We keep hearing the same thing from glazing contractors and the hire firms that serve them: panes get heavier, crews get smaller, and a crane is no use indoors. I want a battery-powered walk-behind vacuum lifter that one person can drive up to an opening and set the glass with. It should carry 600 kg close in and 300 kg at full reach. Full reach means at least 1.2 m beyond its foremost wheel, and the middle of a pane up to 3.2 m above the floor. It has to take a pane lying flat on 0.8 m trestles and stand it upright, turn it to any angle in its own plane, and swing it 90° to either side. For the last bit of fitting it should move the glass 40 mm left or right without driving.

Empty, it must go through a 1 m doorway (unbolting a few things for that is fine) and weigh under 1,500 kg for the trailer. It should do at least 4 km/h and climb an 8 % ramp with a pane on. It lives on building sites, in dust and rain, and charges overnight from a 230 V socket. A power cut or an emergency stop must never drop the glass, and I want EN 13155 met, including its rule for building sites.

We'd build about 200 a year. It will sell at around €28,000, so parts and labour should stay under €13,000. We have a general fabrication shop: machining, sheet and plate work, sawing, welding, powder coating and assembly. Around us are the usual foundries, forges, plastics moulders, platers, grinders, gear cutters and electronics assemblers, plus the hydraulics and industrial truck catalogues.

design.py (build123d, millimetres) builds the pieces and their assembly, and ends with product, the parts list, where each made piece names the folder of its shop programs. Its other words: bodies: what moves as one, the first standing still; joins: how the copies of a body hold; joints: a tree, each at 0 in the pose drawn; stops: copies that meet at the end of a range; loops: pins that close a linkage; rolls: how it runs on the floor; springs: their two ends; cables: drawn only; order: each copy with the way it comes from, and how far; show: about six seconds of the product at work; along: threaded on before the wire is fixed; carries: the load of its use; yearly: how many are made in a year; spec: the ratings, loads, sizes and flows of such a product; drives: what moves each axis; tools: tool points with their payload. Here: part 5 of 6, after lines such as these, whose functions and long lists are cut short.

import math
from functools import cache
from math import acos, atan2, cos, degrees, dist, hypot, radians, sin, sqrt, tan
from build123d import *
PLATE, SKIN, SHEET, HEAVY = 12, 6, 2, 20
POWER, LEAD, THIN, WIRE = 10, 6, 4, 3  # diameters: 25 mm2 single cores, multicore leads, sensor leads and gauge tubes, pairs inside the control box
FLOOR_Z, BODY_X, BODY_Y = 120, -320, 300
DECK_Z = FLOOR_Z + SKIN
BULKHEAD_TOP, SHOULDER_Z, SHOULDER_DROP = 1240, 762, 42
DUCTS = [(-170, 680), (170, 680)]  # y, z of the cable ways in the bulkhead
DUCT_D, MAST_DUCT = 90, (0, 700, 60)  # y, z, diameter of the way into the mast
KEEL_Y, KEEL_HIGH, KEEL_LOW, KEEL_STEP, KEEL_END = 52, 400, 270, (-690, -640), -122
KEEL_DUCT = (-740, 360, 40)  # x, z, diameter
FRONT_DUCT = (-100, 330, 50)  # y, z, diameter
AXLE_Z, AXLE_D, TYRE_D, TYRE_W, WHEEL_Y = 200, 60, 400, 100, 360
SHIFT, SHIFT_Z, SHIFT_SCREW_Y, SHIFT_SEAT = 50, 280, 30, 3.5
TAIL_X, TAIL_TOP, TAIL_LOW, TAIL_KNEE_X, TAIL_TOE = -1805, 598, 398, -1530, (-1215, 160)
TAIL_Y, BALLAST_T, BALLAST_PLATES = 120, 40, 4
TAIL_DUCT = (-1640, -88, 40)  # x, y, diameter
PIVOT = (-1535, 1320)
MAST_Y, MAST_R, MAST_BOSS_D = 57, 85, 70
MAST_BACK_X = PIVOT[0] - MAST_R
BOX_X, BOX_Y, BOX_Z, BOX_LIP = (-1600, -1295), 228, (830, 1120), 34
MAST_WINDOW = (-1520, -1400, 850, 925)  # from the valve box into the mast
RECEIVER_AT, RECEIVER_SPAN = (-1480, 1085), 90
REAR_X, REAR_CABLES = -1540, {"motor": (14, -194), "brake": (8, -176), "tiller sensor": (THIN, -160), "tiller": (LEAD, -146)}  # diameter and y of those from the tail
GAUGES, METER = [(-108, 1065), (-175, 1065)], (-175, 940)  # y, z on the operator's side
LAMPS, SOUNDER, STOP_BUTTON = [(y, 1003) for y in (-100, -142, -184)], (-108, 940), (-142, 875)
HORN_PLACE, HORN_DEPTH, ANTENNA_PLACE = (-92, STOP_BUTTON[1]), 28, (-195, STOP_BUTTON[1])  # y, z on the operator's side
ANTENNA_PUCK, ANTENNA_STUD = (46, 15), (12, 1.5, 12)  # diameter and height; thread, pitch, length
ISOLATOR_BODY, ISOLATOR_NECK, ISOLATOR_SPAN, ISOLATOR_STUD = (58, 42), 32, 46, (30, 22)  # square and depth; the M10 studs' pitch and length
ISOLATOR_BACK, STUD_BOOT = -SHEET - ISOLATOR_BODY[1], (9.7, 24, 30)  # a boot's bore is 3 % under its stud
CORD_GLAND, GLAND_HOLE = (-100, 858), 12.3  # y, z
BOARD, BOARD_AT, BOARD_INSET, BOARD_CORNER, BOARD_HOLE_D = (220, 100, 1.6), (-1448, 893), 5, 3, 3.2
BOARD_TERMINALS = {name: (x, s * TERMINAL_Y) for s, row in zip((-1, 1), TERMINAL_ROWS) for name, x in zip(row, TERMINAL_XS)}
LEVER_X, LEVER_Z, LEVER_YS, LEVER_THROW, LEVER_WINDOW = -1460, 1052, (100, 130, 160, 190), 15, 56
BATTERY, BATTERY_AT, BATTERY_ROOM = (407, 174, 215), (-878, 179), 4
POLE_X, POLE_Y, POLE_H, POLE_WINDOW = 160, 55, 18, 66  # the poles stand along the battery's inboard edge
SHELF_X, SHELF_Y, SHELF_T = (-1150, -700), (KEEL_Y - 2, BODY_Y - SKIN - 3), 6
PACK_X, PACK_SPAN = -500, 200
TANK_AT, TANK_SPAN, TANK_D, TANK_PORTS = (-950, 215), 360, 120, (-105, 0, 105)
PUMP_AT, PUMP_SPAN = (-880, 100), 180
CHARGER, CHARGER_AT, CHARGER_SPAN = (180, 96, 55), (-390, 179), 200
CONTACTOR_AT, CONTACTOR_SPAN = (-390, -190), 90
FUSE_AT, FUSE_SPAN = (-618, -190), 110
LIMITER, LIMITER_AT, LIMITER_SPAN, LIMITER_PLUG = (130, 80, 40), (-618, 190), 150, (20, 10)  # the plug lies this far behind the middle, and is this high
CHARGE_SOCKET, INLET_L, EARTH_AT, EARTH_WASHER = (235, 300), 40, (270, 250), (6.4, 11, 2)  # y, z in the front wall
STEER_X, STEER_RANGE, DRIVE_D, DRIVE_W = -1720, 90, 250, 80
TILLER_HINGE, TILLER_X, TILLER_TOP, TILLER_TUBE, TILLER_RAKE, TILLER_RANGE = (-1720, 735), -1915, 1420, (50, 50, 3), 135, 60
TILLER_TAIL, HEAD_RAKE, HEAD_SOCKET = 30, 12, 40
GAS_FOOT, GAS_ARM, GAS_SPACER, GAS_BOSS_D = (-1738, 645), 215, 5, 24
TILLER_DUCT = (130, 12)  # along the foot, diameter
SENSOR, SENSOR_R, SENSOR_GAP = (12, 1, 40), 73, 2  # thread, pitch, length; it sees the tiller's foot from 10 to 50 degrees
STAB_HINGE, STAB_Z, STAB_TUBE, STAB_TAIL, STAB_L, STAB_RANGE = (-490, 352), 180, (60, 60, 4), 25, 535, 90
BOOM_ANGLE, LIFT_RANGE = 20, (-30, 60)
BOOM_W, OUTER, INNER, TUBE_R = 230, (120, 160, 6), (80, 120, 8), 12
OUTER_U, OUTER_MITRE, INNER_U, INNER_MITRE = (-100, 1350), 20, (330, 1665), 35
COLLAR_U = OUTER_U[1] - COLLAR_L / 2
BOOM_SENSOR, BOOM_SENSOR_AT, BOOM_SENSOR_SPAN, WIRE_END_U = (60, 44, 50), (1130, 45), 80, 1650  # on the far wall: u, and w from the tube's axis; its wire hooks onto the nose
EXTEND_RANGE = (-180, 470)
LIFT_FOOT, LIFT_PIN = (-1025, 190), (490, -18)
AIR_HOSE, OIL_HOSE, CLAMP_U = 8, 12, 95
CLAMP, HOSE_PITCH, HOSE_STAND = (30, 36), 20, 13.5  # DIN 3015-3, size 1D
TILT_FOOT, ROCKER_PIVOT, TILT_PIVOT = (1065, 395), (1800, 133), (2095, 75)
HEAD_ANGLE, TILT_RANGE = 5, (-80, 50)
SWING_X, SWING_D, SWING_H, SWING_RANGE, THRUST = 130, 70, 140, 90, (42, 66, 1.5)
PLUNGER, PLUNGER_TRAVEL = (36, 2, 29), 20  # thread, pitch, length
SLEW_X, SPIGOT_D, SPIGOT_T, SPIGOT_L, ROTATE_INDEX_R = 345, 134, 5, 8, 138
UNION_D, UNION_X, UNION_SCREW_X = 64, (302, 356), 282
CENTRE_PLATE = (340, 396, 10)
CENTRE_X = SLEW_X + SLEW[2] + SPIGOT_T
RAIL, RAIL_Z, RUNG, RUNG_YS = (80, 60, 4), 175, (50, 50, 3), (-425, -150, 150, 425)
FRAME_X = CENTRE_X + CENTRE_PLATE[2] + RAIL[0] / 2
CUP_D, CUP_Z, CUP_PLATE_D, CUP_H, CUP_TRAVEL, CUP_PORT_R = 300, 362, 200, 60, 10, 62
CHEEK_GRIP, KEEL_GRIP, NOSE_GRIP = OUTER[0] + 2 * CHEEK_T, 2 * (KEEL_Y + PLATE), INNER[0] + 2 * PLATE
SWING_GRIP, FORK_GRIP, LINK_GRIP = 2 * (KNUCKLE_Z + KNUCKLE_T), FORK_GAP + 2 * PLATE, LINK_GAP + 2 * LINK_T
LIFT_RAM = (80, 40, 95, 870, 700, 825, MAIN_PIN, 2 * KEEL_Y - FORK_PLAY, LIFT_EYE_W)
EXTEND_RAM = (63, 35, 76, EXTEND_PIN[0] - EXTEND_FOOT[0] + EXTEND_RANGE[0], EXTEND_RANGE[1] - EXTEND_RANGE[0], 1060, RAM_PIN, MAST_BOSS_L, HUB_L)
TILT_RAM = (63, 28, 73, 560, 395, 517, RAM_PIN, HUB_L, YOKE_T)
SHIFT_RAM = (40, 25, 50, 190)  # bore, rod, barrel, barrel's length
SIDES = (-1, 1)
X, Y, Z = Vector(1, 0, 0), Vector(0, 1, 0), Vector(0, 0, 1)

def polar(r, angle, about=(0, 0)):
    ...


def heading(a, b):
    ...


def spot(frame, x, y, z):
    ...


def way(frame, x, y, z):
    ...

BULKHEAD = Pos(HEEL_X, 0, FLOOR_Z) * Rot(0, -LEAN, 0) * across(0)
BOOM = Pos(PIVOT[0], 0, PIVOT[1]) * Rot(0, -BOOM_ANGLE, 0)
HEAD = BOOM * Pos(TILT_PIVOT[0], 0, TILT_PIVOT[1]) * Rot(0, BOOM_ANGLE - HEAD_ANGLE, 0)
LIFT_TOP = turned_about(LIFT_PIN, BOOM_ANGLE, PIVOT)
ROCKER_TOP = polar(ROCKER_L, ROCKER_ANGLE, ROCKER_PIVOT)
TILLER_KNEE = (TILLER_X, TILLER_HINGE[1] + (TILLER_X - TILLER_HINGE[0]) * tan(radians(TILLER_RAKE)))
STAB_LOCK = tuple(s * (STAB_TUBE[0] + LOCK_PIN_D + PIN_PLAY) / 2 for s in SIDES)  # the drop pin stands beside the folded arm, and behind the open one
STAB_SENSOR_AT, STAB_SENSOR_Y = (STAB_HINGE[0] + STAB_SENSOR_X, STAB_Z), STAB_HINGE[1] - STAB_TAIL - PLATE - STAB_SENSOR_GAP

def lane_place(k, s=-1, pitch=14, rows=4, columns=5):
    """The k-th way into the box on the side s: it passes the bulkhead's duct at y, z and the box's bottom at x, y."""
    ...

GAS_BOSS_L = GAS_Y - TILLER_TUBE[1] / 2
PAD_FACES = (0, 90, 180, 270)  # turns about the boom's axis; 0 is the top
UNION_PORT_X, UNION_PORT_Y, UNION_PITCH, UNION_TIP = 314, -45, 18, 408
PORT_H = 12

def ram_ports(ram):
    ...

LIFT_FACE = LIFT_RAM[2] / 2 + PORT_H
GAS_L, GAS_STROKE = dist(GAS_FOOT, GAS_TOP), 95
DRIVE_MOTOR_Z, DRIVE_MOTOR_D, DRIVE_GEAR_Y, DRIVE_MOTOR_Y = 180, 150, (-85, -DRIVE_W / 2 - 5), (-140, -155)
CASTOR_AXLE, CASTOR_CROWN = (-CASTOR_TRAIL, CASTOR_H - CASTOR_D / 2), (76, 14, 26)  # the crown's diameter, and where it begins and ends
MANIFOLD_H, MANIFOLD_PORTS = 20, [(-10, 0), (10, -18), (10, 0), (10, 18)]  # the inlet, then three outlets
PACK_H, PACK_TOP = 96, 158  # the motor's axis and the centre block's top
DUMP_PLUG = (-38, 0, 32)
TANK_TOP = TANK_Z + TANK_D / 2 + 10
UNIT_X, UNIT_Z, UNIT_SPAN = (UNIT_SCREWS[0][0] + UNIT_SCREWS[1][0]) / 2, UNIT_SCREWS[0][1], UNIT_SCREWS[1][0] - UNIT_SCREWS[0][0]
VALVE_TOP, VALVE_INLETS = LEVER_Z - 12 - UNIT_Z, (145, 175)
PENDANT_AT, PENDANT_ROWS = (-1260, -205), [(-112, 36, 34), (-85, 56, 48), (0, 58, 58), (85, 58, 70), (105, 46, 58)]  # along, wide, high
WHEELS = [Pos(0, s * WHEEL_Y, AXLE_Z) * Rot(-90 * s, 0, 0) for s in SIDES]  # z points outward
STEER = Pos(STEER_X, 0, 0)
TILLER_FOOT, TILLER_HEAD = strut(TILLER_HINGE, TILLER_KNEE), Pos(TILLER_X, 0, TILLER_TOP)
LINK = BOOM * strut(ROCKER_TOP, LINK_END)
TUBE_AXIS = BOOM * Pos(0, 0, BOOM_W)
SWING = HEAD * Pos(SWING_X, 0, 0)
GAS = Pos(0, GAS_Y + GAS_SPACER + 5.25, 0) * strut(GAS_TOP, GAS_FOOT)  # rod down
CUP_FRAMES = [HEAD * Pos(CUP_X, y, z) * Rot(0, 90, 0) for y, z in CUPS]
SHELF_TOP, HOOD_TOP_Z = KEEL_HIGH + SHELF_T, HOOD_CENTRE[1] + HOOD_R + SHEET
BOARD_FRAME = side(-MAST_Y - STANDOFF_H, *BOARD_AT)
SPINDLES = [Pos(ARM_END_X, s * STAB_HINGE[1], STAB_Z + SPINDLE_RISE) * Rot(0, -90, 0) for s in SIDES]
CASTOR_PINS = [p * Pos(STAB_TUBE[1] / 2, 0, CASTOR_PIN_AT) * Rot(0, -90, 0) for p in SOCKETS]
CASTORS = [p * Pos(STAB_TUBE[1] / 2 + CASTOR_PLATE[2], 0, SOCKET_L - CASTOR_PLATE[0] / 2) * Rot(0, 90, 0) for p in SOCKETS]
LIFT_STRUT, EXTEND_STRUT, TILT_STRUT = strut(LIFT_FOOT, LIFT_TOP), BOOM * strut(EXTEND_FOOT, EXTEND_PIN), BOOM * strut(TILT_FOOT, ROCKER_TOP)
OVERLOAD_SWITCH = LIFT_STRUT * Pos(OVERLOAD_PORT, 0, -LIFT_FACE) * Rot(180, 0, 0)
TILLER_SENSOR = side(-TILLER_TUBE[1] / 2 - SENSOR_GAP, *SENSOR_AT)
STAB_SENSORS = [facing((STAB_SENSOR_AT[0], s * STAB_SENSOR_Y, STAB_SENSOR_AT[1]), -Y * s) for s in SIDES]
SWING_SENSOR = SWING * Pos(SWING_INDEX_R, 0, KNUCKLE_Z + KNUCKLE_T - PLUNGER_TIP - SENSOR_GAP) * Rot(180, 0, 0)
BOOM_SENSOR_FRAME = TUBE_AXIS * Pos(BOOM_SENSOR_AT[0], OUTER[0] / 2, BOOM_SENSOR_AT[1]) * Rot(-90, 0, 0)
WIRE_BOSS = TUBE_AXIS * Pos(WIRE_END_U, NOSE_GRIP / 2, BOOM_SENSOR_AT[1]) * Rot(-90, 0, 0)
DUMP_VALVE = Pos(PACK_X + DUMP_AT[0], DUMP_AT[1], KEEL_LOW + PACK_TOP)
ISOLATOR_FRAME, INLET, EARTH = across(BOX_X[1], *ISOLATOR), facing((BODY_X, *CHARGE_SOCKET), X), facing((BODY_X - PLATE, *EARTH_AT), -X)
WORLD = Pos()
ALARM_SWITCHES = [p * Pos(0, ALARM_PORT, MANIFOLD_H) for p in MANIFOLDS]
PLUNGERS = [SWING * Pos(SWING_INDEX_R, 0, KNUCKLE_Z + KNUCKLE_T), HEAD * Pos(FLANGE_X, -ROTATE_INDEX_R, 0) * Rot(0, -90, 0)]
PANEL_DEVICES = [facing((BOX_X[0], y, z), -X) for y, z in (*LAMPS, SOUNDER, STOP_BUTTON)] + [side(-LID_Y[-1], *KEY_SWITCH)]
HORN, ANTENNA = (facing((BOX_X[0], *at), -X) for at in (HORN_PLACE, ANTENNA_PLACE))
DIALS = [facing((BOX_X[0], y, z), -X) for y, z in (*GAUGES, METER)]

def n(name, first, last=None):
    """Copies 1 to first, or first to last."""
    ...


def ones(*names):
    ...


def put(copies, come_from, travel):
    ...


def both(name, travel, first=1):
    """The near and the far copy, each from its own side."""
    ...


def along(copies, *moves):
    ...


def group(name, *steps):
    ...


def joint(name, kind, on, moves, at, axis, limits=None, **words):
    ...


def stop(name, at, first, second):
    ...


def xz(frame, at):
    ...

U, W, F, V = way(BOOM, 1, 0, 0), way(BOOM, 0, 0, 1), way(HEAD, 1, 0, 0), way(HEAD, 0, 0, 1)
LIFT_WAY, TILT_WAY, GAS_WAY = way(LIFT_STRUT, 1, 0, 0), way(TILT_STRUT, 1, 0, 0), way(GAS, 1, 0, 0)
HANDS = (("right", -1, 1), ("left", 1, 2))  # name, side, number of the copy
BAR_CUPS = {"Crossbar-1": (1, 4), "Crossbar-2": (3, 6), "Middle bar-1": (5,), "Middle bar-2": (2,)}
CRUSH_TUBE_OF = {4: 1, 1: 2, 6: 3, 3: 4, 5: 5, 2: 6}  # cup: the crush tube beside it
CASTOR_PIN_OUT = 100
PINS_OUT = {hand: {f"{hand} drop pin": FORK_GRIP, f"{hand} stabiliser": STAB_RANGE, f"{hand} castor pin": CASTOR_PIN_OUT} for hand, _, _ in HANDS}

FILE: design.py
JOINTS = [
    joint("lift", "hinge", "chassis", "boom", xz(WORLD, PIVOT), -Y, [a - BOOM_ANGLE for a in LIFT_RANGE]),
    joint("lift ram swing", "hinge", "chassis", "lift barrel", xz(WORLD, LIFT_FOOT), -Y),
    joint("lift ram stroke", "slide", "lift barrel", "lift rod", xz(WORLD, LIFT_TOP), LIFT_WAY),
    joint("extension", "slide", "boom", "inner boom", spot(TUBE_AXIS, OUTER_U[1], 0, 0), U, EXTEND_RANGE),
    joint("tilt", "hinge", "inner boom", "yoke", xz(BOOM, TILT_PIVOT), -Y, TILT_RANGE),
    joint("rocker", "hinge", "inner boom", "rocker", xz(BOOM, ROCKER_PIVOT), -Y),
    joint("link", "hinge", "rocker", "link", xz(BOOM, ROCKER_TOP), -Y),
    joint("tilt ram swing", "hinge", "inner boom", "tilt barrel", xz(BOOM, TILT_FOOT), -Y),
    joint("tilt ram stroke", "slide", "tilt barrel", "tilt rod", xz(BOOM, ROCKER_TOP), TILT_WAY),
    joint("swing", "hinge", "yoke", "knuckle", SWING.position, V, (-SWING_RANGE, SWING_RANGE), after={"swing lock": PLUNGER_TRAVEL}, holds_by=["Plunger pin-1", "Swing sector-1"]),
    # A plunger has no rest position: it is held out by hand, and its spring sends it back into the next hole.
    joint("swing lock", "slide", "knuckle", "swing plunger", PLUNGERS[0].position, V, (0, PLUNGER_TRAVEL), holds_by="hand"),
    joint("rotation", "hinge", "knuckle", "frame", spot(HEAD, SLEW_X, 0, 0), F, after={"rotation lock": PLUNGER_TRAVEL}, holds_by=["Plunger pin-2", "Index ring-1"]),
    joint("rotation lock", "slide", "knuckle", "rotation plunger", PLUNGERS[1].position, -F, (0, PLUNGER_TRAVEL), holds_by="hand"),
    *[joint(f"cup {k}", "slide", "frame", f"cup {k}", p.position, -F, (0, CUP_TRAVEL)) for k, p in enumerate(CUP_FRAMES, 1)],
    joint("side shift", "slide", "chassis", "axle", (0, 0, AXLE_Z), Y, (-SHIFT, SHIFT)),
    joint("steering", "hinge", "chassis", "steering", (STEER_X, 0, TAIL_TOP), Z, (-STEER_RANGE, STEER_RANGE), holds_by="hand"),
    joint("travel", "hinge", "steering", "drive wheel", (STEER_X, 0, DRIVE_D / 2), Y),
    # The boom's slanted tail stays 25 mm clear of the upright tiller at every lift and lock (the finger gap of ISO 13854).
    joint("tiller", "hinge", "steering", "tiller", xz(WORLD, TILLER_HINGE), -Y, (0, TILLER_RANGE), holds_by=["Gas spring tube-1", "Gas spring rod-1"]),
    joint("gas spring swing", "hinge", "tiller", "gas tube", GAS.position, -Y),
    joint("gas spring stroke", "slide", "gas tube", "gas rod", spot(GAS, GAS_L, 0, 0), GAS_WAY),
    *[j for hand, s, k in HANDS for j in (
        joint(f"{hand} wheel", "hinge", "axle", f"{hand} wheel", WHEELS[k - 1].position, Y),
        joint(f"{hand} stabiliser", "hinge", "chassis", f"{hand} stabiliser", (STAB_HINGE[0], s * STAB_HINGE[1], STAB_Z), Z * -s, (0, STAB_RANGE), after={f"{hand} drop pin": FORK_GRIP}, holds_by=[f"Drop pin-{k}", f"Stabiliser arm-{k}"]),
        joint(f"{hand} drop pin", "slide", "chassis", f"{hand} drop pin", (STAB_HINGE[0] + STAB_LOCK[0], s * (STAB_HINGE[1] + STAB_LOCK[1]), STAB_Z), Z, (0, FORK_GRIP + 10), comes_out=True),
        # The castor is stowed upside down. With the arm swung out and the castor pin drawn, it turns half round on the arm's spindle, and the same pin locks it 5 mm over the floor.
        joint(f"{hand} castor pin", "slide", f"{hand} stabiliser", f"{hand} castor pin", CASTOR_PINS[k - 1].position, Z, (0, CASTOR_PIN_OUT), comes_out=True),
        joint(f"{hand} castor turn", "hinge", f"{hand} stabiliser", f"{hand} castor socket", SPINDLES[k - 1].position, X * s, after=PINS_OUT[hand], holds_by=[f"Castor pin-{k}", f"Castor socket-{k}"]),
        joint(f"{hand} castor swivel", "hinge", f"{hand} castor socket", f"{hand} castor fork", CASTORS[k - 1].position, Z, after=PINS_OUT[hand]),
        joint(f"{hand} castor", "hinge", f"{hand} castor fork", f"{hand} castor", xz(CASTORS[k - 1], CASTOR_AXLE), Y))],
    *[joint(f"lever {k}", "hinge", "chassis", f"lever {k}", (LEVER_X, y, LEVER_Z), Y, (-LEVER_THROW, LEVER_THROW), holds_by=[f"Valve lever-{k}", "Hand valve-1"]) for k, y in enumerate(LEVER_YS, 1)],
]

STOPS = [
    *[stop("extension", at, "Extension rod-1", "Extension barrel-1") for at in EXTEND_RANGE],
    *[s for sign in SIDES for s in (stop("side shift", sign * SHIFT, "Shift barrel-1", "Shift rod-1"), stop("swing", sign * SWING_RANGE, "Knuckle rib-1", "Swing sector-1"))],
    stop("steering", STEER_RANGE, "Steering flange-1", "Steering stop-1"), stop("steering", -STEER_RANGE, "Steering flange-1", "Steering stop-2"),
    stop("tiller", 0, "Tiller foot-1", "Fork post-1"), stop("tiller", TILLER_RANGE, "Tiller foot-1", "Fork post-2"),
    *[s for hand, _, k in HANDS for s in (stop(f"{hand} stabiliser", 0, f"Stabiliser arm-{k}", f"Buffer-{k}"), stop(f"{hand} stabiliser", STAB_RANGE, f"Stabiliser arm-{k}", f"Stop post-{k}"))],
    *[stop(name, at, f"Plunger pin-{k}", f"Plunger body-{k}") for k, name in ((1, "swing lock"), (2, "rotation lock")) for at in (0, PLUNGER_TRAVEL)],
    *[s for k in range(1, 7) for s in (stop(f"cup {k}", 0, f"Stem washer-{k}", f"Cup guide-{k}"), stop(f"cup {k}", CUP_TRAVEL, f"Cup plate-{k}", f"Cup guide-{k}"))],
    *[stop(f"lever {k}", s * LEVER_THROW, f"Valve lever-{k}", "Hand valve-1") for k in range(1, 5) for s in SIDES],
]


def pinned(pin, k, grip):
    return [put(pin, Y, grip + 10), put(f"Pin washer-{k}", -Y, 20), put(f"Pin screw-{k}", -Y, 35)]


def small_pinned(pin, k, side, far):
    return [put(pin, side, far), put(f"Small washer-{k}", -side, 15), put(f"Small pin screw-{k}", -side, 25)]


def pad_way(turn):
    return way(TUBE_AXIS * Rot(turn, 0, 0), 0, 0, 1)


ORDER = [
    group("chassis",
          put("Floor-1", Z, 20), put(n("Battery frame", 2), Z, 20), put("Bulkhead-1", -X, 30), put(n("Keel", 2), Z, 1200), put(n("Sill rib", 2), Z, 200), put("Front wall-1", Z, 400), put("Cross plate-1", X, 30), *both("Axle cheek", 200), *both("Axle boss", 70), put("Front plate-1", X, 30),
          put(n("Mast side", 2), -X, 400), put("Mast boss-1", Y, 140), put("Mast back-1", -X, 30), put("Lower deck-1", -Z, 60), put("Top deck-1", -X, 600), *both("Tail cheek", 200),
          *[put(n("Ballast hanger", 2 * k - 1, 2 * k), Y * s, 200) for _, s, k in HANDS], put("Pin keeper-1", Y, 30),
          put("Tail plate-1", -X, 40), *both("Side panel", 30), put(n("Shelf ledge", 4), Z, 400), *both("Stabiliser foot", 30),
          *[step for _, s, k in HANDS for step in (put(f"Stabiliser ear-{2 * k - 1}", Y * s, 130), put(f"Stop post-{k}", Z, 80), put(f"Stabiliser ear-{2 * k}", Y * s, 130))]),
    put("@chassis", Z, 50), *both("Axle bush", 50), put("Main bush-1", Y, 40), put("Main bush-2", -Y, 40), *both("Buffer", 30), put(n("Steering stop", 2), -Z, 30),
    put(["Mast grommet-1", *n("Duct grommet", 2)], way(BULKHEAD, 0, 0, 1), 30), put("Small grommet-3", Z, 30), put("Small grommet-4", -Z, 30), along("Wall grommet-1", X * 30, Z * 200),
    *[along(f"Small grommet-{k}", Y * s * 30, Z * 450) for _, s, k in HANDS],

    put("Axle-1", -Y, 600), put(ones("Shift barrel", "Shift rod"), Z, 250), put(n("Saddle screw", 2), -Z, 90), put(n("Rod shim", 2), Z, 100), *both("Rod bolt", 40),
    *[step for hand, s, k in HANDS for step in (
        group(f"{hand} wheel", put(f"Hub-{k}", Z, 20), put([f"Bearing cup-{2 * k}", f"Bearing cone-{2 * k}"], Y * -s, 40), put(f"Hub seal-{k}", Y * -s, 20),
              put([f"Bearing cup-{2 * k + 1}", f"Bearing cone-{2 * k + 1}"], Y * s, 60), put([f"Rim-{k}", f"Tyre-{k}", *n("Rim bolt", 6 * k - 5, 6 * k)], Y * s, 120),
              put(n("Wheel bolt", 6 * k - 5, 6 * k), Y * s, 90), put(n("Wheel nut", 6 * k - 5, 6 * k), Y * -s, 60)),
        put(f"@{hand} wheel", Y * s, 130), put(f"Shaft nut-{k}", Y * s, 50), put(f"Hub cap-{k}", Y * s, 30))],

    group("kingpin", put("Steering flange-1", Z, 20), put("Steering shaft-1", Z, 40)),
    group("drive", put("Steering housing-1", Z, 20), put(ones("Kingpin cup", "Kingpin cone"), -Z, 50), put("Kingpin seal-1", -Z, 20), put("@kingpin", -Z, 300), put(ones("Bearing cup", "Bearing cone"), Z, 110),
          put("Seal sleeve-1", Z, 100), put("Steering seal-1", Z, 100), put("Shaft nut-3", Z, 90), put(ones("Drive unit", "Drive wheel"), -Z, 40), put(n("Drive screw", 4), Z, 50)),
    put("@drive", -Z, 600), put(n("Housing screw", 6), Z, 35), put(n("Deck plug", 2), Z, 20),
    group("fork", put("Fork block-1", Z, 20), put("Fork ear-1", -Y, 30), put(n("Fork post", 2), Y, 80), put("Fork ear-2", Y, 30)),
    put("@fork", Z, 200), put("Fork bolt-1", -X, 140), put("Fork nut-1", X, 25),
    group("tiller", put("Tiller foot-1", Z, 20), put("Tiller sleeve-1", Y, 70), put("Tiller stem-1", Z, 60), put("Spring boss-1", Y, 30), put("Link bush-5", Y, 35), put("Link bush-6", -Y, 35), put("Gland-1", way(TILLER_FOOT, 0, 0, -1), 25),
          put(ones("Tiller head", "Belly button") + n("Tiller grip", 2) + n("Throttle", 2) + n("Horn button", 2), Z, 60), put("Head bolt-1", -Y, 75), put("Head nut-1", Y, 25)),
    put("@tiller", way(TILLER_FOOT, 1, 0, 0), 200), *small_pinned("Hinge pin-3", 3, Y, 100), put(n("Spacer sleeve", 2), Y, 15),
    put(ones("Gas spring tube", "Gas spring rod"), Y, 40), put(n("Shoulder screw", 2), Y, 35), put("Tiller sensor-1", -Y, 30), put("Sensor nut-1", -Y, 30),

    *[step for i in range(BALLAST_PLATES) for step in both("Ballast plate", 250, 2 * i + 1)],
    *[put(n(name, 10 + 2 * k, 11 + 2 * k), Y * s, 35) for name in ("Pin washer", "Pin screw") for _, s, k in HANDS],

    put(ones("Lift barrel", "Lift rod") + n("Lift bush", 3), LIFT_WAY, 700), put("Overload switch-1", way(OVERLOAD_SWITCH, 0, 0, 1), 30), *pinned("Keel pin-1", 1, KEEL_GRIP), *both("Panel plug", 20),
    *[step for hand, s, k in HANDS for step in (
        group(f"{hand} arm cap", put(f"Arm cap-{k}", Z, 20), put(f"Castor spindle-{k}", -X, 40)),
        group(f"{hand} castor", put(f"Castor socket-{k}", Z, 20), put(f"Castor plate-{k}", Z, 20), put([f"Castor {part}-{k}" for part in ("top", "fork", "wheel")], Z, 30),
              *[along([f"Castor screw-{4 * k - j + i}" for j in (3, 1)], Z * 25, Y * t * 30) for i, t in enumerate(SIDES)]),
        group(f"{hand} stabiliser", put(f"Stabiliser arm-{k}", Z, 20), put(f"Arm flag-{k}", X, 20), put(f"@{hand} arm cap", -X, 20), put(f"Pivot sleeve-{k}", Z, 90), put(f"Link bush-{2 * k - 1}", Z, 35), put(f"Link bush-{2 * k}", -Z, 35),
              put(f"@{hand} castor", -X, 150), put(f"Pin washer-{9 + k}", -X, 20), put(f"Pin screw-{9 + k}", -X, 35), put(f"Castor pin-{k}", Z, CASTOR_PIN_OUT)),
        along(f"@{hand} stabiliser", -X * 10, Y * s * 130), *small_pinned(f"Hinge pin-{k}", k, Z, 100), put(f"Drop pin-{k}", Z, 110),
        along(f"Stabiliser sensor-{k}", Y * -s * 30, Z * 450), along(f"Sensor nut-{k + 1}", Y * -s * 30, Z * 450))],

    put(n("Battery liner", 2), Z, 700), put(n("Battery stud", 4), Z, 700), put(n("Battery", 2), Z, 700), put(n("Battery bar", 2), Z, 450), put(n("Battery nut", 4), Z, 450),
    put(ones("Charger", "Main contactor", "Main fuse", "Load limiter"), Z, 550), put(n("Foot screw", 8), Z, 550),
    put("Charge socket-1", X, 60), *[along(name, -X * 35, Z * 350) for name in ones("Inlet nut", "Earth washer", "Earth screw")],
    put("Power pack-1", Z, 400), put(n("Keel screw", 4), Z, 400), put("Dump valve-1", Z, 250),
    *[step for hand, _, k in HANDS for step in (
        group(f"{hand} vacuum", put(f"Shelf-{k}", Z, 20), put([f"Vacuum tank-{k}", f"Vacuum pump-{k}"], Z, 30), put(n("Foot screw", 4 * k + 5, 4 * k + 8), Z, 150),
              put([f"{name}-{k}" for name in ("Release valve", "Vacuum switch", "Check valve")], Z, 30)),
        put(f"@{hand} vacuum", Z, 400), put(n("Keel screw", 4 * k + 1, 4 * k + 4), Z, 400))],

    group("control box", put("Control box-1", Z, 20), put(n("Clinch nut", 6), -Y, 15), put(n("Standoff", 8), Y, 20), put("Control box bottom-1", -Z, 20), put(n("Clinch nut", 11, 14), Z, 300),
          put("Control box top-1", Z, 20), put(n("Box rim", 2), -Y, 20), put("Cable entry-1", -Z, 20), put(n("Entry screw", 4), -Z, 25)),
    group("valve box", put("Valve box-1", Z, 20), put("Valve box top-1", Z, 20), put("Box bottom-1", -Z, 20), put("Box grommet-1", -Z, 20),
          *[along(f"Clinch nut-{7 + i}", -Y * 10, X * (60 if i < 2 else -60), Y * 60) for i in range(4)]),
    put("@control box", -Y, 260), put(n("Box screw", 4), -Y, 200), put("@valve box", Y, 260), put(n("Box screw", 5, 8), Y, 200),
    put("Window grommet-1", Y, 200), put("Traction controller-1", -Y, 200), put(n("Unit screw", 2), -Y, 200), put("Radio receiver-1", -Y, 200), put(n("Receiver screw", 2), -Y, 200),
    put("Cord gland-1", X, 30), along("Gland nut-1", -X * 60, -Y * 200),
    put(ones("Antenna", "Horn"), -X, 40), *[along(nut, X * 60, -Y * 200) for nut in ("Antenna nut-1", "Panel nut-7")],
    put("Relay board-1", -Y, 200), put(n("Board screw", 8), -Y, 200),
    put(ones("Hand valve") + n("Valve lever", 4), Y, 200), put(n("Unit screw", 3, 4), Y, 200),
    put(ones("Green lamp", "Red lamp", "Amber lamp", "Sounder", "Stop button", "Battery meter") + n("Vacuum gauge", 2), -X, 60),
    along("Isolator-1", -X * 70, -Y * 200), put(n("Isolator screw", 2), X, 20), *[along(boot, -X * 35, -Y * 200) for boot in n("Stud boot", 2)],
    *[along(nut, X * 60, -Y * 200) for nut in n("Panel nut", 5)], *[along(nut, X * 65, -Y * 200) for nut in n("Dial nut", 3)],
    group("lid", put("Control box lid-1", Z, 20), put("Lid seal-1", Y, 25), put("Key switch-1", -Y, 60), put("Panel nut-6", Y, 60)),
    put("@lid", -Y, 70), put(n("Cover screw", 5, 10), -Y, 25), put("Valve box lid-1", Y, 30), put(n("Cover screw", 11, 14), Y, 25),

    group("inner boom", put("Inner boom-1", Z, 20), put("Inner cap-1", U, 30), put("Nose plate-1", -Y, 30), put("Nose tie-1", -W, 40), put("Nose plate-2", Y, 30), put(n("Nose keeper", 4), Y, 20),
          put("Wire boss-1", Y, 30), put("Pad carrier-1", W, 20), put("Pad carrier-2", -W, 20), put("Spacer sleeve-3", Y, 15), put("Shoulder screw-3", Y, 35),
          *[step for k, turn in enumerate(PAD_FACES[::2], 1) for step in (put(n("Wear strip", 2 * k - 1, 2 * k), pad_way(turn), 20), put(n("Strip screw", 4 * k - 3, 4 * k), pad_way(turn), 25))],
          *[step for k, turn in enumerate(PAD_FACES[1::2], 1) for step in (put(f"Side pad-{k}", pad_way(turn), 25), put(n("Pad screw", 2 * k - 1, 2 * k), pad_way(turn), 30))]),
    group("boom", put("Outer boom-1", Z, 20), put("Boom cap-1", -U, 20), *both("Boom cheek", 30), *both("Lift lug", 30), put("Lifting eye-1", W, 30), *both("Collar side", 30), put("Collar bar-1", W, 30), put("Collar bar-2", -W, 30),
          put(n("Pin keeper", 2, 4), Y, 20), put("@inner boom", U, 1100),
          *[step for k, (turn, pad) in enumerate(zip(PAD_FACES, ("Wear pad-1", "Side pad-3", "Wear pad-2", "Side pad-4")), 1)
            for step in (along(pad, U * 100, Y * (150 if turn == 270 else -150)), put(n("Pad peg", 2 * k - 1, 2 * k), pad_way(turn), 35))],
          put(ones("Extension barrel", "Extension rod") + n("Extension bush", 4), -W, 200), *pinned("Cheek pin-1", 4, CHEEK_GRIP), *pinned("Nose pin-1", 5, NOSE_GRIP),
          put(n("Air hose clamp", 2), -Y, 40), put(n("Clamp screw", 2), -Y, 50), put(n("Oil hose clamp", 2), Y, 40), put(n("Clamp screw", 3, 4), Y, 50), put("Boom sensor-1", Y, 30), put(n("Sensor screw", 2), Y, 60)),
    put("@boom", Z, 400), put(n("Main shim", 2), -X, 250), *pinned("Boom pin-1", 2, CHEEK_GRIP), put(n("Eye spacer", 2), -W, 120), put(n("Main shim", 5, 6), -W, 120),
    *pinned("Boom pin-2", 3, CHEEK_GRIP),

    group("rocker", put("Rocker hub-1", Z, 20), *both("Rocker plate", 40), put("Rocker bush-1", Y, 40), put("Rocker bush-2", -Y, 40)),
    put("@rocker", W, 300), put(n("Rocker shim", 2), W, 300), *pinned("Nose pin-3", 7, NOSE_GRIP),
    put(ones("Tilt barrel", "Tilt rod", "Tilt rod bush") + n("Tilt foot bush", 2), W, 150), *pinned("Nose pin-2", 6, NOSE_GRIP),
    group("yoke", put("Yoke web-1", Z, 20), put("Yoke hub-1", Y, 70), put("Swing boss-1", F, 40), put("Swing sector-1", F, 80), put("Sensor tab-1", F, 30), put("Main bush-3", Y, 40), put("Main bush-4", -Y, 40), put("Main bush-5", -V, 40),
          put("Main bush-6", V, 40), put("Link bush-7", Y, 35), put("Thrust washer-1", -V, 15), put("Thrust washer-2", V, 15), put("Swing sensor-1", -V, 40), put("Sensor nut-4", -V, 20)),
    put("@yoke", F, 150), put(n("Main shim", 3, 4), -W, 120), *pinned("Tilt pin-1", 8, NOSE_GRIP),
    group("link", put("Link plate-1", Z, 20), put("Link spacer-1", Y, 40), put("Link plate-2", Y, 30), *both("Thin bush", 20)),
    put("@link", way(LINK, 0, 0, 1), 150), put(n("Link shim", 6), W, 120), *small_pinned("Rocker pin-1", 4, Y, 90), *small_pinned("Link pin-1", 5, Y, 70),
    group("knuckle", put("Knuckle bottom-1", Z, 20), put("Knuckle rib-1", V, 30), put("Knuckle top-1", V, 30), put("Pin keeper-5", V, 20), put("Slew flange-1", F, 30),
          put(ones("Slew outer ring", "Slew inner ring"), F, 40), put(n("Slew screw", 12), F, 45)),
    put("@knuckle", F, 260), put(n("Main shim", 7, 8), Y, 120), put("Swing pin-1", V, 210), put("Pin washer-9", -V, 20), put("Pin screw-9", -V, 35),
    along(ones("Union housing", "Union rotor"), F * 5, Y * 10, F * 130), put("Union screw-1", Y, 30), put("Slew spigot-1", F, 55), put("Shaft nut-4", F, 35),
    group("frame", put("Frame rail-1", Z, 20), put(n("Frame rung", 4), V, 30), put("Frame rail-2", V, 30), put("Centre plate-1", -F, 30), put("Index ring-1", -F, 30), put(n("Bar sleeve", 2), -Y, 30),
          put(n("Bar sleeve", 3, 4), Y, 30), put("Bar sleeve-5", -V, 30), put("Bar sleeve-6", V, 30)),
    put("@frame", F, 60), put(n("Slew screw", 13, 24), F, 110), put(n("Manifold", 2), F, 100), put(n("Manifold screw", 4), F, 100), put(n("Alarm switch", 2), F, 80),
    put(ones("Plunger body", "Plunger pin"), V, 60), put(["Plunger body-2", "Plunger pin-2"], -F, 60),
    *[step for bar, cups in BAR_CUPS.items() for step in (
        group(bar[:-2].lower() + " " + bar[-1], put(bar, Z, 20), *[put(f"Bar cap-{k}", V if k < 4 else -V, 20) for k in cups], put([f"Cup guide-{k}" for k in cups], F, 80),
              put([f"Crush tube-{CRUSH_TUBE_OF[k]}" for k in cups], F, 80)),
        put(f"@{bar[:-2].lower()} {bar[-1]}", -V if cups == (5,) else V, 760 if len(cups) > 1 else 90))],
    put(n("Sleeve bolt", 6), F, 110), put(n("Sleeve nut", 6), -F, 30), put(n("Cup spring", 6), F, 55),
    *[put([f"Cup plate-{k}", f"Cup pad-{k}"], F, 120) for k in range(1, 7)], put(n("Stem washer", 6), -F, 35), put(n("Stem nut", 6), -F, 35),

    group("hood", put("Hood top-1", Z, 20), put("Right hood bevel-1", -Y, 30), put("Left hood bevel-1", Y, 30), *both("Hood skirt", 30), put("Hood front-1", X, 30)),
    along("@hood", Z * 40, X * 450, Z * 400), put(n("Hood screw", 3), -Y, 20), put(n("Hood screw", 4, 6), Y, 20), put("Pendant-1", -Y, 250),
    group("axle cover", put("Axle cover-1", Z, 20), *both("Cover side", 30)),
    put("@axle cover", X, 420), put(n("Cover screw", 2), Z, 25), put(n("Cover screw", 3, 4), X, 25),
]


SHEATH, LIVE, AIR = "black rubber", "red plastic", "#c9cbcc plastic"
COIL_R, COIL_TURNS, SAG_R, ENTRY_RISE = 25, 17, 180, 50


def cable(d, finish, *runs):
    """Each run is (body, frame, corner, corner, ...); a corner is rounded to four diameters, or to its fourth number, as far as there is room."""
    corners = [(body, spot(frame, *p[:3])) for body, frame, *points in runs for p in points]
    radii = [(*p, 4 * d)[3] for _, _, *points in runs for p in points]
    legs = [b[1] - a[1] for a, b in zip(corners, corners[1:])]
    need = [0, *[r * tan(radians(a.get_angle(b) / 2)) for r, a, b in zip(radii[1:], legs, legs[1:])], 0]
    through = [(*corners[0], legs[0])]
    for k in range(1, len(legs)):
        body, at = corners[k]
        reach = need[k] * min(1, *[legs[min(k, i)].length / (need[k] + need[i] + 1e-9) for i in (k - 1, k + 1)])
        through += [(body, at - legs[k - 1].normalized() * reach, legs[k - 1]), (body, at + legs[k].normalized() * reach, legs[k])]
    through.append((*corners[-1], legs[-1]))
    through = [p for p, after in zip(through, through[1:]) if (after[1] - p[1]).length > d / 2] + through[-1:]
    return {"d": d, "finish": finish, "through": [[body, [round(c, 1) for c in at], [round(c, 3) for c in ahead.normalized()]] for body, at, ahead in through]}


def fixed(*corners):
    return "chassis", WORLD, *corners


def lead(d, finish, *corners):
    return cable(d, finish, fixed(*corners))


def lane(k, *pattern):
    """The k-th way from under the hood, through a duct of the bulkhead, and straight up through the bottom of a box."""
    x, y, z = lane_place(k, *pattern)
    return [(SHELF_X[0], y, z), (x, y, z), (x, y, BOX_Z[0] + ENTRY_RISE)]


def from_front(k, x, y, z):
    """From a terminal in front of the shelf that faces up, over the pumps and along lane k."""
    _, lane_y, lane_z = lane(k)[0]
    return [(x, y, z), (x, y, z + 70), (SHELF_X[1] + 50, lane_y, KEEL_HIGH + 20), (SHELF_X[1] + 20, lane_y, lane_z - 75), *lane(k)]


def far_lane(k):
    return lane(k, 1, 18, 3, 3)


RIB_CROSSING = 267


def over_rib(terminal, rise):
    """From a terminal in front of a sill rib, back between the rib and the power pack."""
    x, y, _ = terminal
    return [terminal, (x, y, RIB_CROSSING + rise), (FUSE_AT[0] + 25, y, RIB_CROSSING + rise)]

def from_shelf(k, x, y, z):
    """From the top of a unit on the shelf; those of the far circuit cross behind the lift ram."""
    _, lane_y, lane_z = lane(k)[0]
    if y < 0:
        return [(x, y, z), (x, y, max(z + 30, lane_z - 50)), *lane(k)]
    back = SHELF_X[0] - 10 - k
    return [(x, y, z), (x, y, max(z + 30, lane_z - 50)), (back, 90, lane_z), (back, lane_y, lane_z), *lane(k)[1:]]


def on_board(name):
    """The last two corners of a wire that ends in this terminal of the relay board."""
    x, y = BOARD_TERMINALS[name]
    return [tuple(spot(BOARD_FRAME, x, y, z)) for z in (50, BOARD[2] + 10)]


def branches(k, *names):
    """Pairs of the multicore lead in lane k that part from it inside the box, for other terminals than its own."""
    x, y, _ = lane_place(k)
    return [lead(WIRE, SHEATH, (x, y, BOX_Z[0]), lane(k)[-1], *on_board(name)) for name in names]


def stud(k):
    return [(UNIT_X - 40 + 20 * k, y, UNIT_Z - 30) for y in (-185, -MAST_Y - SHEET - 62)]


def signal_pin(k):
    return [(UNIT_X + 7 * (k - 3.5), y, UNIT_Z + 25) for y in (-160, -MAST_Y - SHEET - 62)]


def to_tail(name, low):
    """Down through the cable entry's rear row, to the height low."""
    return [(REAR_X, REAR_CABLES[name][1], z) for z in (BOX_Z[0] + ENTRY_RISE + 25, low)]


def limiter_pin(k, z):
    """The last two corners of a lead that comes down from the height z into the limiter's plug."""
    x, y = LIMITER_AT[0] - LIMITER_PLUG[0], LIMITER_AT[1] + 9 * (k - 5)
    return [(x, y, z), (x, y, DECK_Z + LIMITER[2] + LIMITER_PLUG[1])]


def down_the_mast(k, y, w):
    """The runs of a thin lead from the boom's far side, where it is tied to the oil hoses, round the cheek and down the mast to under the hood."""
    inside, out, top = MAST_Y - PLATE - 8, 8 * (k - 1), BULKHEAD_TOP + 25 + 6 * k
    return [("boom", BOOM, (-130, y, w, 60), (-215 - 6 * k, y, 130, 60)),
            fixed((MAST_BACK_X - 110, y, top - 15, 60), (MAST_BACK_X - 45, inside, top), (MAST_BACK_X + 50 + 6 * k, inside, top), (MAST_BACK_X + 50 + 6 * k, inside, MAST_DUCT[1] + 50),
                  (MAST_BACK_X + 120, out, MAST_DUCT[1] - 16), (SHELF_X[0] - 35 - 6 * k, out, MAST_DUCT[1] - 16))]


def over_the_shelf(k):
    """On from the mast's duct, past the lift ram and over the far pump, to the limiter's pin k."""
    return fixed((SHELF_X[0] - 35 - 6 * k, 70 + 6 * k, MAST_DUCT[1] - 30), (SHELF_X[1] - 50, 70 + 6 * k, MAST_DUCT[1] - 110, 60), *limiter_pin(k, KEEL_HIGH + 120))


def from_head(k):
    """The runs of a thin lead from the yoke to under the hood; its spiral length hangs beside the nose's far plate and takes up the stroke."""
    turns, y, w = coil(HOSE_Y + 46, [(u + 19 * k, w) for u, w in SPIRAL_AXIS]), HOSE_Y - 6 + 8 * k, BOOM_W - 27
    return [("yoke", HEAD, (70, 150 + 8 * k, -70)), ("inner boom", BOOM, *turns[:2 * COIL_TURNS:-1]), ("boom", BOOM, *turns[2 * COIL_TURNS::-1], (COLLAR_U + 70, y, w)), *down_the_mast(k, y, w)]


def behind(frame, deep, out=14):
    """The first two corners of a wire that leaves the back of a panel device."""
    return [tuple(spot(frame, 0, 0, -z)) for z in (deep, deep + out)]


def coil(y, axis):
    """The corners of a coiled hose that hangs along the parabola through three points (u, w)."""
    corners = []
    for k in range(4 * COIL_TURNS + 1):
        t = k / (4 * COIL_TURNS)
        u, w = (sum(f * p[i] for f, p in zip(((1 - t) * (1 - 2 * t), 4 * t * (1 - t), t * (2 * t - 1)), axis)) for i in (0, 1))
        slope = heading((0, 0), [sum(f * p[i] for f, p in zip((4 * t - 3, 4 - 8 * t, 4 * t - 1), axis)) for i in (0, 1)])
        sideways, up = polar(COIL_R * sqrt(2), 90 * k - 90)
        u, w = polar(up, slope + 90, (u, w))
        corners.append((u, y + sideways, w))
    return corners


POLE_Z, FUSE_Z, STUD_Z, COIL_Z = DECK_Z + BATTERY[2] + POLE_H, DECK_Z + 36, DECK_Z + 96, DECK_Z + 80
POLE_ROW = BATTERY_AT[1] - POLE_Y
PLUS, MINUS = ((BATTERY_AT[0] - POLE_X, s * POLE_ROW, POLE_Z) for s in SIDES)
SOLENOID, MOTOR_MINUS = (PACK_X, -120, KEEL_LOW + PACK_H + 100), (PACK_X, -210, KEEL_LOW + PACK_H + 64)
TANK_PORT_Z, HOSE_Y = SHELF_TOP + TANK_TOP, CHEEK_GRIP / 2 + HOSE_STAND
ISOLATOR_STUDS = [[tuple(spot(ISOLATOR_FRAME, s * ISOLATOR_STUD[0] / 2, 0, ISOLATOR_BACK - deep)) for deep in (85 + s * 15, ISOLATOR_STUD[1])] for s in SIDES]
ISOLATOR_AUX = [[tuple(spot(ISOLATOR_FRAME, s * ISOLATOR_STUD[0] / 3, 22, ISOLATOR_BACK - deep)) for deep in (50, 10)] for s in SIDES]
DUCT_X, DUCT_Y = TAIL_DUCT[:2]
LOOP_X, LOOP_Y, LOOP_Z = -135, -200, 335  # the drive's two cables hang in a loop under the tail, long enough to pass round the unit at full lock
FUSE = {name: (FUSE_AT[0] + x, FUSE_AT[1] + y, FUSE_Z) for name, x, y in (("battery", -15, -32), ("isolator", -15, -5), ("charger", -15, 28), ("negative", 18, -32), ("board", 12, -5))}
CONTACTOR_OUT, CONTACTOR_IN = ((CONTACTOR_AT[0], CONTACTOR_AT[1] + s * 18, STUD_Z) for s in SIDES)
CHARGER_INHIBIT, CHARGER_OUT, CHARGER_MAINS = ((CHARGER_AT[0] - 35, y, DECK_Z + CHARGER[2]) for y in (CHARGER_AT[1] - 60, CHARGER_AT[1] - 30, CHARGE_SOCKET[0]))
SPIRAL_AXIS = ((1440, 228), (1760, 125), (2070, 60))  # u, w
CORD_END = (BOX_X[1] - 8, *CORD_GLAND)

# Rail 1, 24 V 200 A: the batteries in series, the strip fuse, the isolator and the main contactor; it feeds the traction controller (50 A, 150 A for seconds) and the power pack (110 A).
# Rail 2, 24 V 15 A: a blade fuse ahead of the strip fuse, then the isolator's auxiliary pole, so that neither a stop nor a fault of the drives ends the vacuum; it feeds the relay board.
#   There each pump (5 A), the monitor (2 A) and the feed to the pendant, the radio, the stop circuit, the release valves' coils and the limiter with its sensors (5 A) has a fuse of its own.
# Rail 3, 230 V 3 A: the inlet in the front wall and its moulded lead to the charger, which charges through the 20 A blade fuse; the inlet's earth has a screw of its own in that wall. No mains enters the control box.
#   While it is plugged in, the charger's inhibit contact keeps the controller from driving. The small leads return by the fuse block's negative bar.
# Rail 4, 9 V: a cell on the board sounds its buzzer if the monitor loses its supply while the key is on.
# Rail 5, 24 V 5 A: the power pack's control fuse, behind the contactor; the limiter switches it to the pack's starting solenoid and to the dump valve.
# Stop circuit: the board's feed, the pendant's stop, the stop button and the key switch in series power the controller's logic and the limiter, and arm grip and release. Any of them drops the contactor,
#   which cuts traction and hydraulics and lets the brake close; the release valves stay as they are.
# The controller drives the traction motor (three phases, 14 mm cable), its Hall sensors and brake (8 mm cable) and the contactor's coil, and reads the tiller head, the battery meter, the charger and the limiter.
#   It frees the brake and drives only while the tiller sensor sees the tiller between upright and fully down. Either horn button sounds the horn, whose pair joins the tiller's lead at the controller's plug.
# Vacuum: the key's third contact wakes the board, and so does either release valve's position switch while that valve grips; with the key off and the cups released, nothing draws current.
#   Awake, each vacuum switch runs its pump from -70 to -75 kPa in the tank, silently. Each alarm switch sits on its manifold, beyond valve, filter, hose and union, and holds a relay in through the union's slip ring
#   while its cups are deeper than -65 kPa. Green needs both; else it shows red, and while a valve grips the sounder sounds too, as it does for a leak, a shut filter, a kinked hose or a broken lead.
# Grip and release: the valves are detented, and move only on a command. The grip button pulses their grip coils. One release button closes the vent coils' plus and the other their minus, on the pendant or the radio;
#   only both together shut the tanks and vent the cups. One alone shows red.
# Load moment: the limiter weighs the load from the lift ram's pressure and the boom's length and angle, and reads the swing sensor, both stabiliser sensors, its own inclinometer and the eight switches of the levers.
#   Its chart holds at every boom angle, so that lowering can't leave it: 600 kg over the first 180 mm of extension, falling evenly to 300 kg at the end, and three quarters of that unless the swing is locked straight.
#   It cuts at 105 %, with the amber lamp and the sounder; that leaves 320 kg on the rear wheel, and the load that would tip the machine is 1.8 times as large or more. Over the chart only boom in works, and boom down once it is fully in.
#   With the head swung and a stabiliser not out, the boom stops at 15 degrees, where the machine stands 4.5 degrees of cross slope; if it is higher already, only boom in and boom down work.
#   A lever's switch trips within its spool's overlap. The pump runs and the dump valve shuts only while every lever that is moved is allowed, so that no second lever can feed a forbidden move.
# Travel: laden, it has full speed only with the boom in, under 15 degrees and the swing straight, and else creeps at 0.3 m/s. Laden on more than 3 % nose down it only backs, and on any such slope the boom must be in.
# The receiver's antenna stands outside the steel box, on a coaxial lead. The radio's transmitter goes with the operator
ELECTRIC = [
    lead(POWER, LIVE, *[(BATTERY_AT[0] + POLE_X, s * POLE_ROW, POLE_Z) if far else (KEEL_DUCT[0], s * 90, KEEL_DUCT[1]) for s, far in ((-1, 1), (-1, 0), (1, 0), (1, 1))]),
    lead(POWER, LIVE, PLUS, (BATTERY_AT[0], FUSE["battery"][1], POLE_Z + 5), (*FUSE["battery"][:2], POLE_Z + 5), FUSE["battery"]),
    lead(POWER, LIVE, *from_front(0, *FUSE["isolator"]), *ISOLATOR_STUDS[0]),
    lead(POWER, LIVE, *over_rib(CONTACTOR_IN, 0), *from_front(1, 0, 0, 0)[2:], *ISOLATOR_STUDS[1]),
    lead(POWER, LIVE, CONTACTOR_OUT, (*CONTACTOR_OUT[:2], SOLENOID[2] + 45), (SOLENOID[0] + 12, SOLENOID[1], SOLENOID[2] + 45), (SOLENOID[0] + 12, *SOLENOID[1:])),
    lead(POWER, LIVE, SOLENOID, (*SOLENOID[:2], SOLENOID[2] + 60), *from_front(2, 0, 0, 0)[3:], *stud(0)),
    lead(POWER, SHEATH, MINUS, (BATTERY_AT[0], 170, POLE_Z + 5), (SHELF_X[1] + 70, 170, POLE_Z + 5), (SHELF_X[1] + 90, 0, SOLENOID[2] + 30), (*MOTOR_MINUS[:2], SOLENOID[2] + 30), MOTOR_MINUS),
    lead(POWER, SHEATH, (MOTOR_MINUS[0] - 14, *MOTOR_MINUS[1:]), (MOTOR_MINUS[0] - 14, MOTOR_MINUS[1], SOLENOID[2] + 50), *from_front(3, 0, 0, 0)[3:], *stud(1)),
    lead(LEAD, SHEATH, *[(MOTOR_MINUS[0], FUSE["negative"][1], z) for z in (MOTOR_MINUS[2], MOTOR_MINUS[2] + 25)], (*FUSE["negative"][:2], MOTOR_MINUS[2] + 25), FUSE["negative"]),
    lead(8, SHEATH, behind(INLET, INLET_L)[0], (*CHARGER_MAINS[:2], CHARGE_SOCKET[1]), CHARGER_MAINS),
    lead(THIN, "#9acd32 plastic", *behind(INLET, INLET_L, 25), (BODY_X - INLET_L - 25, EARTH_AT[0], EARTH_AT[1] + 7), (BODY_X - PLATE - 5, EARTH_AT[0], EARTH_AT[1] + 7)),
    lead(LEAD, SHEATH, *over_rib(CHARGER_INHIBIT, -8), (SHELF_X[1] + 65, 100, KEEL_HIGH - 70), (SHELF_X[1] + 65, -100, KEEL_HIGH - 70), *from_front(4, 0, 0, 0)[2:], *signal_pin(6)),
    lead(LEAD, SHEATH, *over_rib(CHARGER_OUT, -8), (FUSE_AT[0] - 4, 110, KEEL_LOW + 25), (FUSE_AT[0] - 4, -110, KEEL_LOW + 25), (*FUSE["charger"][:2], FUSE_Z + 70), FUSE["charger"]),
    lead(LEAD, SHEATH, *from_front(5, *FUSE["board"]), *ISOLATOR_AUX[0]),
    lead(LEAD, SHEATH, *ISOLATOR_AUX[1][::-1], *on_board("supply")),
    lead(LEAD, SHEATH, *over_rib((CONTACTOR_AT[0] - 18, CONTACTOR_AT[1], COIL_Z), -12), *from_front(6, 0, 0, 0)[2:], *signal_pin(0)),
    *[lead(LEAD, SHEATH, *from_shelf(7 + 2 * k + i, x, s * y, z), *on_board(f"{name} {'AB'[i]}")) for i, s in enumerate(SIDES) for k, (name, x, y, z) in enumerate((
        ("pump", PUMP_AT[0] + 40, PUMP_AT[1], SHELF_TOP + 71), ("switch", TANK_AT[0] + TANK_PORTS[1], TANK_AT[1], TANK_PORT_Z + 50), ("position", TANK_AT[0] + TANK_PORTS[0], TANK_AT[1], TANK_PORT_Z + 55)))],
    *branches(11, "vent coils", "grip coils"), *branches(12, "vent coils", "grip coils"),
    *[cable(THIN, SHEATH, ("frame", HEAD, (UNION_TIP - 12, 0, s * 12), (UNION_TIP + 65, 0, s * 12)), ("frame", p, (0, 0, 80), (0, 0, 50))) for s, p in zip(SIDES, ALARM_SWITCHES)],
    cable(THIN, SHEATH, ("knuckle", HEAD, (UNION_X[0], 20, -20), (UNION_X[0] - 30, 20, -20), (SWING_X + 70, 105, -35)), *from_head(0), fixed((SHELF_X[0] - 35, *lane(13)[0][1:]), *lane(13)[1:], *on_board("alarm A"))),
    *branches(13, "alarm B"),
    cable(THIN, SHEATH, ("yoke", SWING_SENSOR, (0, 0, SENSOR[2]), (0, 0, SENSOR[2] + 40)), ("yoke", SWING, (40, 50, -45)), *from_head(1), over_the_shelf(1)),
    cable(THIN, SHEATH, ("boom", BOOM_SENSOR_FRAME, (-BOOM_SENSOR[0] / 2, 0, 22), (-110, 0, 22), (-200, 18, 22)), *down_the_mast(2, OUTER[0] / 2 + 22, BOOM_W + 27), over_the_shelf(2)),
    cable(1, "stainless steel", ("boom", BOOM_SENSOR_FRAME, (BOOM_SENSOR[0] / 2, 0, BOOM_SENSOR[2] / 2)), ("inner boom", WIRE_BOSS, (-4.5, 0, GAS_BOSS_L + 2 * GAS_SPACER))),
    cable(LEAD, SHEATH, ("lift barrel", OVERLOAD_SWITCH, (0, 0, 50), (0, 0, 100)), fixed((KEEL_DUCT[0] - 60, 0, DECK_Z + 90, 90), (KEEL_STEP[1], 0, KEEL_LOW + 45), *limiter_pin(0, KEEL_LOW + 45))),
    lead(THIN, SHEATH, *behind(STAB_SENSORS[0], -SENSOR[2], -30), (STAB_SENSOR_AT[0], -240, RIB_CROSSING), (FUSE_AT[0] - 4, -240, RIB_CROSSING), (FUSE_AT[0] - 4, -110, KEEL_LOW + 35), *limiter_pin(3, KEEL_LOW + 35)),
    lead(THIN, SHEATH, *behind(STAB_SENSORS[1], -SENSOR[2], -30), (STAB_SENSOR_AT[0], 240, RIB_CROSSING), *limiter_pin(10, RIB_CROSSING)),
    lead(LEAD, SHEATH, (UNIT_X + 45, 200, UNIT_Z + 5), (UNIT_X + 80, 200, UNIT_Z + 5), *far_lane(5)[::-1], (SHELF_X[1] + 20, 200, far_lane(5)[0][2] - 90), *limiter_pin(9, KEEL_HIGH + 120)),
    lead(LEAD, SHEATH, (SOLENOID[0] - 12, *SOLENOID[1:]), (SOLENOID[0] - 12, SOLENOID[1], SOLENOID[2] + 45), (PACK_X - 100, SOLENOID[1], SOLENOID[2] + 45), *limiter_pin(4, SOLENOID[2] + 10)),
    cable(LEAD, SHEATH, ("chassis", DUMP_VALVE, DUMP_PLUG, (DUMP_PLUG[0] - 45, *DUMP_PLUG[1:])), fixed(*limiter_pin(5, SOLENOID[2] - 6))),
    *[lead(LEAD, SHEATH, *limiter_pin(pin, KEEL_HIGH - 25)[::-1], *from_front(k, 0, 0, 0)[2:], *ends) for pin, k, ends in ((6, 17, signal_pin(7)), (7, 14, on_board("overload")), (8, 18, on_board("limiter")))],
    *[lead(WIRE, SHEATH, *behind(PANEL_DEVICES[k], 40), (BOX_X[0] + 54, -200, BOX_Z[0] + 110), *on_board(name)) for k, name in enumerate(("ready lamp", "alarm lamp", "overload lamp", "sounder"))],
    lead(WIRE, SHEATH, *behind(PANEL_DEVICES[4], 45), *behind(PANEL_DEVICES[5], 28, 30)[::-1]),
    lead(WIRE, SHEATH, *behind(PANEL_DEVICES[5], 28, 42), *signal_pin(2)),
    *[lead(WIRE, SHEATH, *behind(PANEL_DEVICES[5], 28, 50), *on_board(name)) for name in ("armed", "key", "wake")],
    lead(WIRE, SHEATH, *behind(DIALS[2], 30, 25), *signal_pin(3)),
    lead(WIRE, SHEATH, *behind(HORN, HORN_DEPTH, 12), (BOX_X[0] + HORN_DEPTH + 12, -130, SOUNDER[1] - 25), (REAR_X + 20, -130, SOUNDER[1]), *signal_pin(5)),
    lead(WIRE, SHEATH, *behind(ANTENNA, ANTENNA_STUD[2], 25), (REAR_X - 10, -215, METER[1]), *[(RECEIVER_AT[0] - 25, y, RECEIVER_AT[1]) for y in (-215, -MAST_Y - SHEET - 32)]),
    *[lead(WIRE, SHEATH, *[(RECEIVER_AT[0] + 8 * k, y, RECEIVER_AT[1]) for y in (-MAST_Y - SHEET - 32, -135)], (UNIT_X + 40 + 8 * k, -135, UNIT_Z), *on_board(name)) for k, name in enumerate(("feed", "release 1", "release 2", "grip"))],
    lead(LEAD, SHEATH, (PENDANT_AT[0], PENDANT_AT[1] + 122, HOOD_TOP_Z + 36), (PENDANT_AT[0], -20, HOOD_TOP_Z + 36), (PENDANT_AT[0] + 80, -20, HOOD_TOP_Z + 20), (PENDANT_AT[0] + 80, CORD_GLAND[0], HOOD_TOP_Z + 45),
         (PENDANT_AT[0] + 30, *CORD_GLAND), CORD_END),
    *[lead(WIRE, SHEATH, CORD_END, (CORD_END[0] - 20, *CORD_GLAND), (CORD_END[0] - 45, -130, CORD_GLAND[1] + 20), *ends)
      for ends in (*map(on_board, ("feed", "release 1", "release 2", "grip")), behind(PANEL_DEVICES[4], 45, 20)[::-1])],
    *[cable(REAR_CABLES[name][0], SHEATH, fixed(*ends[::-1], *to_tail(name, DUCTS[0][1] + 80), (DUCT_X, DUCT_Y + dy, TAIL_TOP + 70), *[(DUCT_X, y, LOOP_Z - dy) for y in (DUCT_Y + dy, LOOP_Y + dy)]),
            ("steering", STEER, (LOOP_X + dy, LOOP_Y + dy, LOOP_Z - dy), *[(x, -112 + dy, DRIVE_MOTOR_Z + 88) for x in (LOOP_X + dy, -30)]))
      for name, dy, ends in (("motor", -6, stud(3)), ("brake", 8, signal_pin(4)))],
    cable(LEAD, SHEATH, fixed(*signal_pin(5)[::-1], *to_tail("tiller", TILLER_HINGE[1] + 35), (MAST_BACK_X - 20, -105, TILLER_HINGE[1] + 35, 45),
                               (MAST_BACK_X - 30, -60, BOX_Z[0] + 170, SAG_R)),
          ("tiller", TILLER_FOOT, (TILLER_DUCT[0], 0, -150, SAG_R), (TILLER_DUCT[0], 0, 8), (dist(TILLER_HINGE, TILLER_KNEE), 0, 0)), ("tiller", TILLER_HEAD, (0, 0, -HEAD_SOCKET))),
    cable(THIN, SHEATH, fixed(*signal_pin(1)[::-1], *to_tail("tiller sensor", TILLER_HINGE[1] - 20), (STEER_X + 20, -165, TAIL_TOP + 60, 60)),
          ("steering", TILLER_SENSOR, (0, 0, SENSOR[2] + 45, 30), (0, 0, SENSOR[2]))),
]


def to_valve(k, port):
    """The last corners of a hose that ends in the A or B port under lever k."""
    x, y = LEVER_X + 25 * port, LEVER_YS[k]
    return [(x, y, UNIT_Z - 95), (x, y, UNIT_Z - 52)]


def up_the_mast(k, port):
    """From the valve through the mast's window, out over its back plate and round the boom's far cheek."""
    x, y, z = LEVER_X + 25 * port, 24 - 20 * k, MAST_WINDOW[3] - 25 - 20 * k
    top = BULKHEAD_TOP + 30 + 7 * port
    return fixed(to_valve(k, port)[1], (x, LEVER_YS[k], z), (x, y, z), (x - 15, y, BOX_Z[1]), (MAST_BACK_X + 40, y, top - 20), (MAST_BACK_X - 40, y, top + 10), (MAST_BACK_X - 100, HOSE_Y + 16 * k, top - 20))


EXTEND_VALVE = EXTEND_STRUT * Pos(ram_ports(EXTEND_RAM)[0], EXTEND_RAM[2] / 2 + PORT_H, 0)
TILT_VALVE = TILT_STRUT * Pos(ram_ports(TILT_RAM)[0], 0, TILT_RAM[2] / 2 + PORT_H)
LIFT_VALVE = LIFT_STRUT * Pos(ram_ports(LIFT_RAM)[0], 0, -LIFT_FACE)
TILT_SAG = [(1625, 56), (1765, -125), (1925, -112), (1990, 40), (1750, 330)]  # u, w: the slack that the extension takes up
OIL = [hose for i, port in enumerate(SIDES) for hose in (
    cable(OIL_HOSE, SHEATH, up_the_mast(0, port), ("boom", BOOM, (-190, HOSE_Y, 150 + 11 * port), *[(u, HOSE_Y, BOOM_W + port * HOSE_PITCH / 2) for u in (-120, COLLAR_U + 110)]),
          ("inner boom", BOOM, *[(u, HOSE_Y + 7 * port, w, SAG_R) for u, w in TILT_SAG]), ("tilt barrel", TILT_VALVE, (200, HOSE_Y + 7 * port, 0), (12 * port, HOSE_Y + 7 * port, 45), (12 * port, 0, 45), (12 * port, 0, 0))),
    cable(OIL_HOSE, SHEATH, up_the_mast(1, port), ("boom", BOOM, (-150, HOSE_Y + 16, 90 + 11 * port)), ("boom", EXTEND_VALVE, (-200, 54, 70 + 11 * port), (0, 54, 11 * port), (0, 0, 11 * port))),
    cable(OIL_HOSE, SHEATH, fixed(*to_valve(2, port)[::-1], *far_lane(i)[::-1], (LIFT_FOOT[0] + 75, 60, KEEL_HIGH + 230)), ("lift barrel", LIFT_VALVE, (170, 11 * port, -30), (0, 11 * port, -55), (0, 11 * port, 0))),
    cable(OIL_HOSE, SHEATH, fixed(*to_valve(3, port)[::-1], *far_lane(3 + i)[::-1], (SHELF_X[1] + 30, 150, KEEL_HIGH + 190 + 8 * port), (PACK_X + 20, 0, SOLENOID[2] + 70 + 8 * port),
                                  (BODY_X - 70, FRONT_DUCT[0] + 8 * port, FRONT_DUCT[1]), (BODY_X + 80, FRONT_DUCT[0] + 8 * port, FRONT_DUCT[1])),
          ("axle", WORLD, (-130, 70 * port, SHIFT_Z + 45), (-90, 70 * port, SHIFT_Z), (-SHIFT_RAM[2] / 2 - PORT_H, 70 * port, SHIFT_Z))),
    lead(OIL_HOSE + 2, SHEATH, (UNIT_X + 57, VALVE_INLETS[i], UNIT_Z - 10), (UNIT_X + 105, VALVE_INLETS[i], UNIT_Z - 10), (UNIT_X + 105, VALVE_INLETS[i], UNIT_Z - 90), *far_lane(6 + i)[::-1],
         (SHELF_X[1] + 30, 170, KEEL_HIGH + 160 + 8 * port), (PACK_X - 120, -5 + 14 * port, KEEL_LOW + PACK_H + 30), (PACK_X - 62, -5 + 14 * port, KEEL_LOW + PACK_H + 30)))]

COILS = [coil(-HOSE_Y - 10, axis) for axis in (((1446, 170), (1760, 0), (2085, -52)), ((1449, 228), (1775, 70), (2100, 2)))]
MANIFOLD_X, RAIL_BACK = CENTRE_X + CENTRE_PLATE[2] + MANIFOLD_H + PORT_H, FRAME_X - RAIL[0] / 2 - 18
CIRCUITS = ((1, 3, 5), (4, 2, 6))  # alternate cups: each circuit's three stand round the middle, their centre 121 mm off it
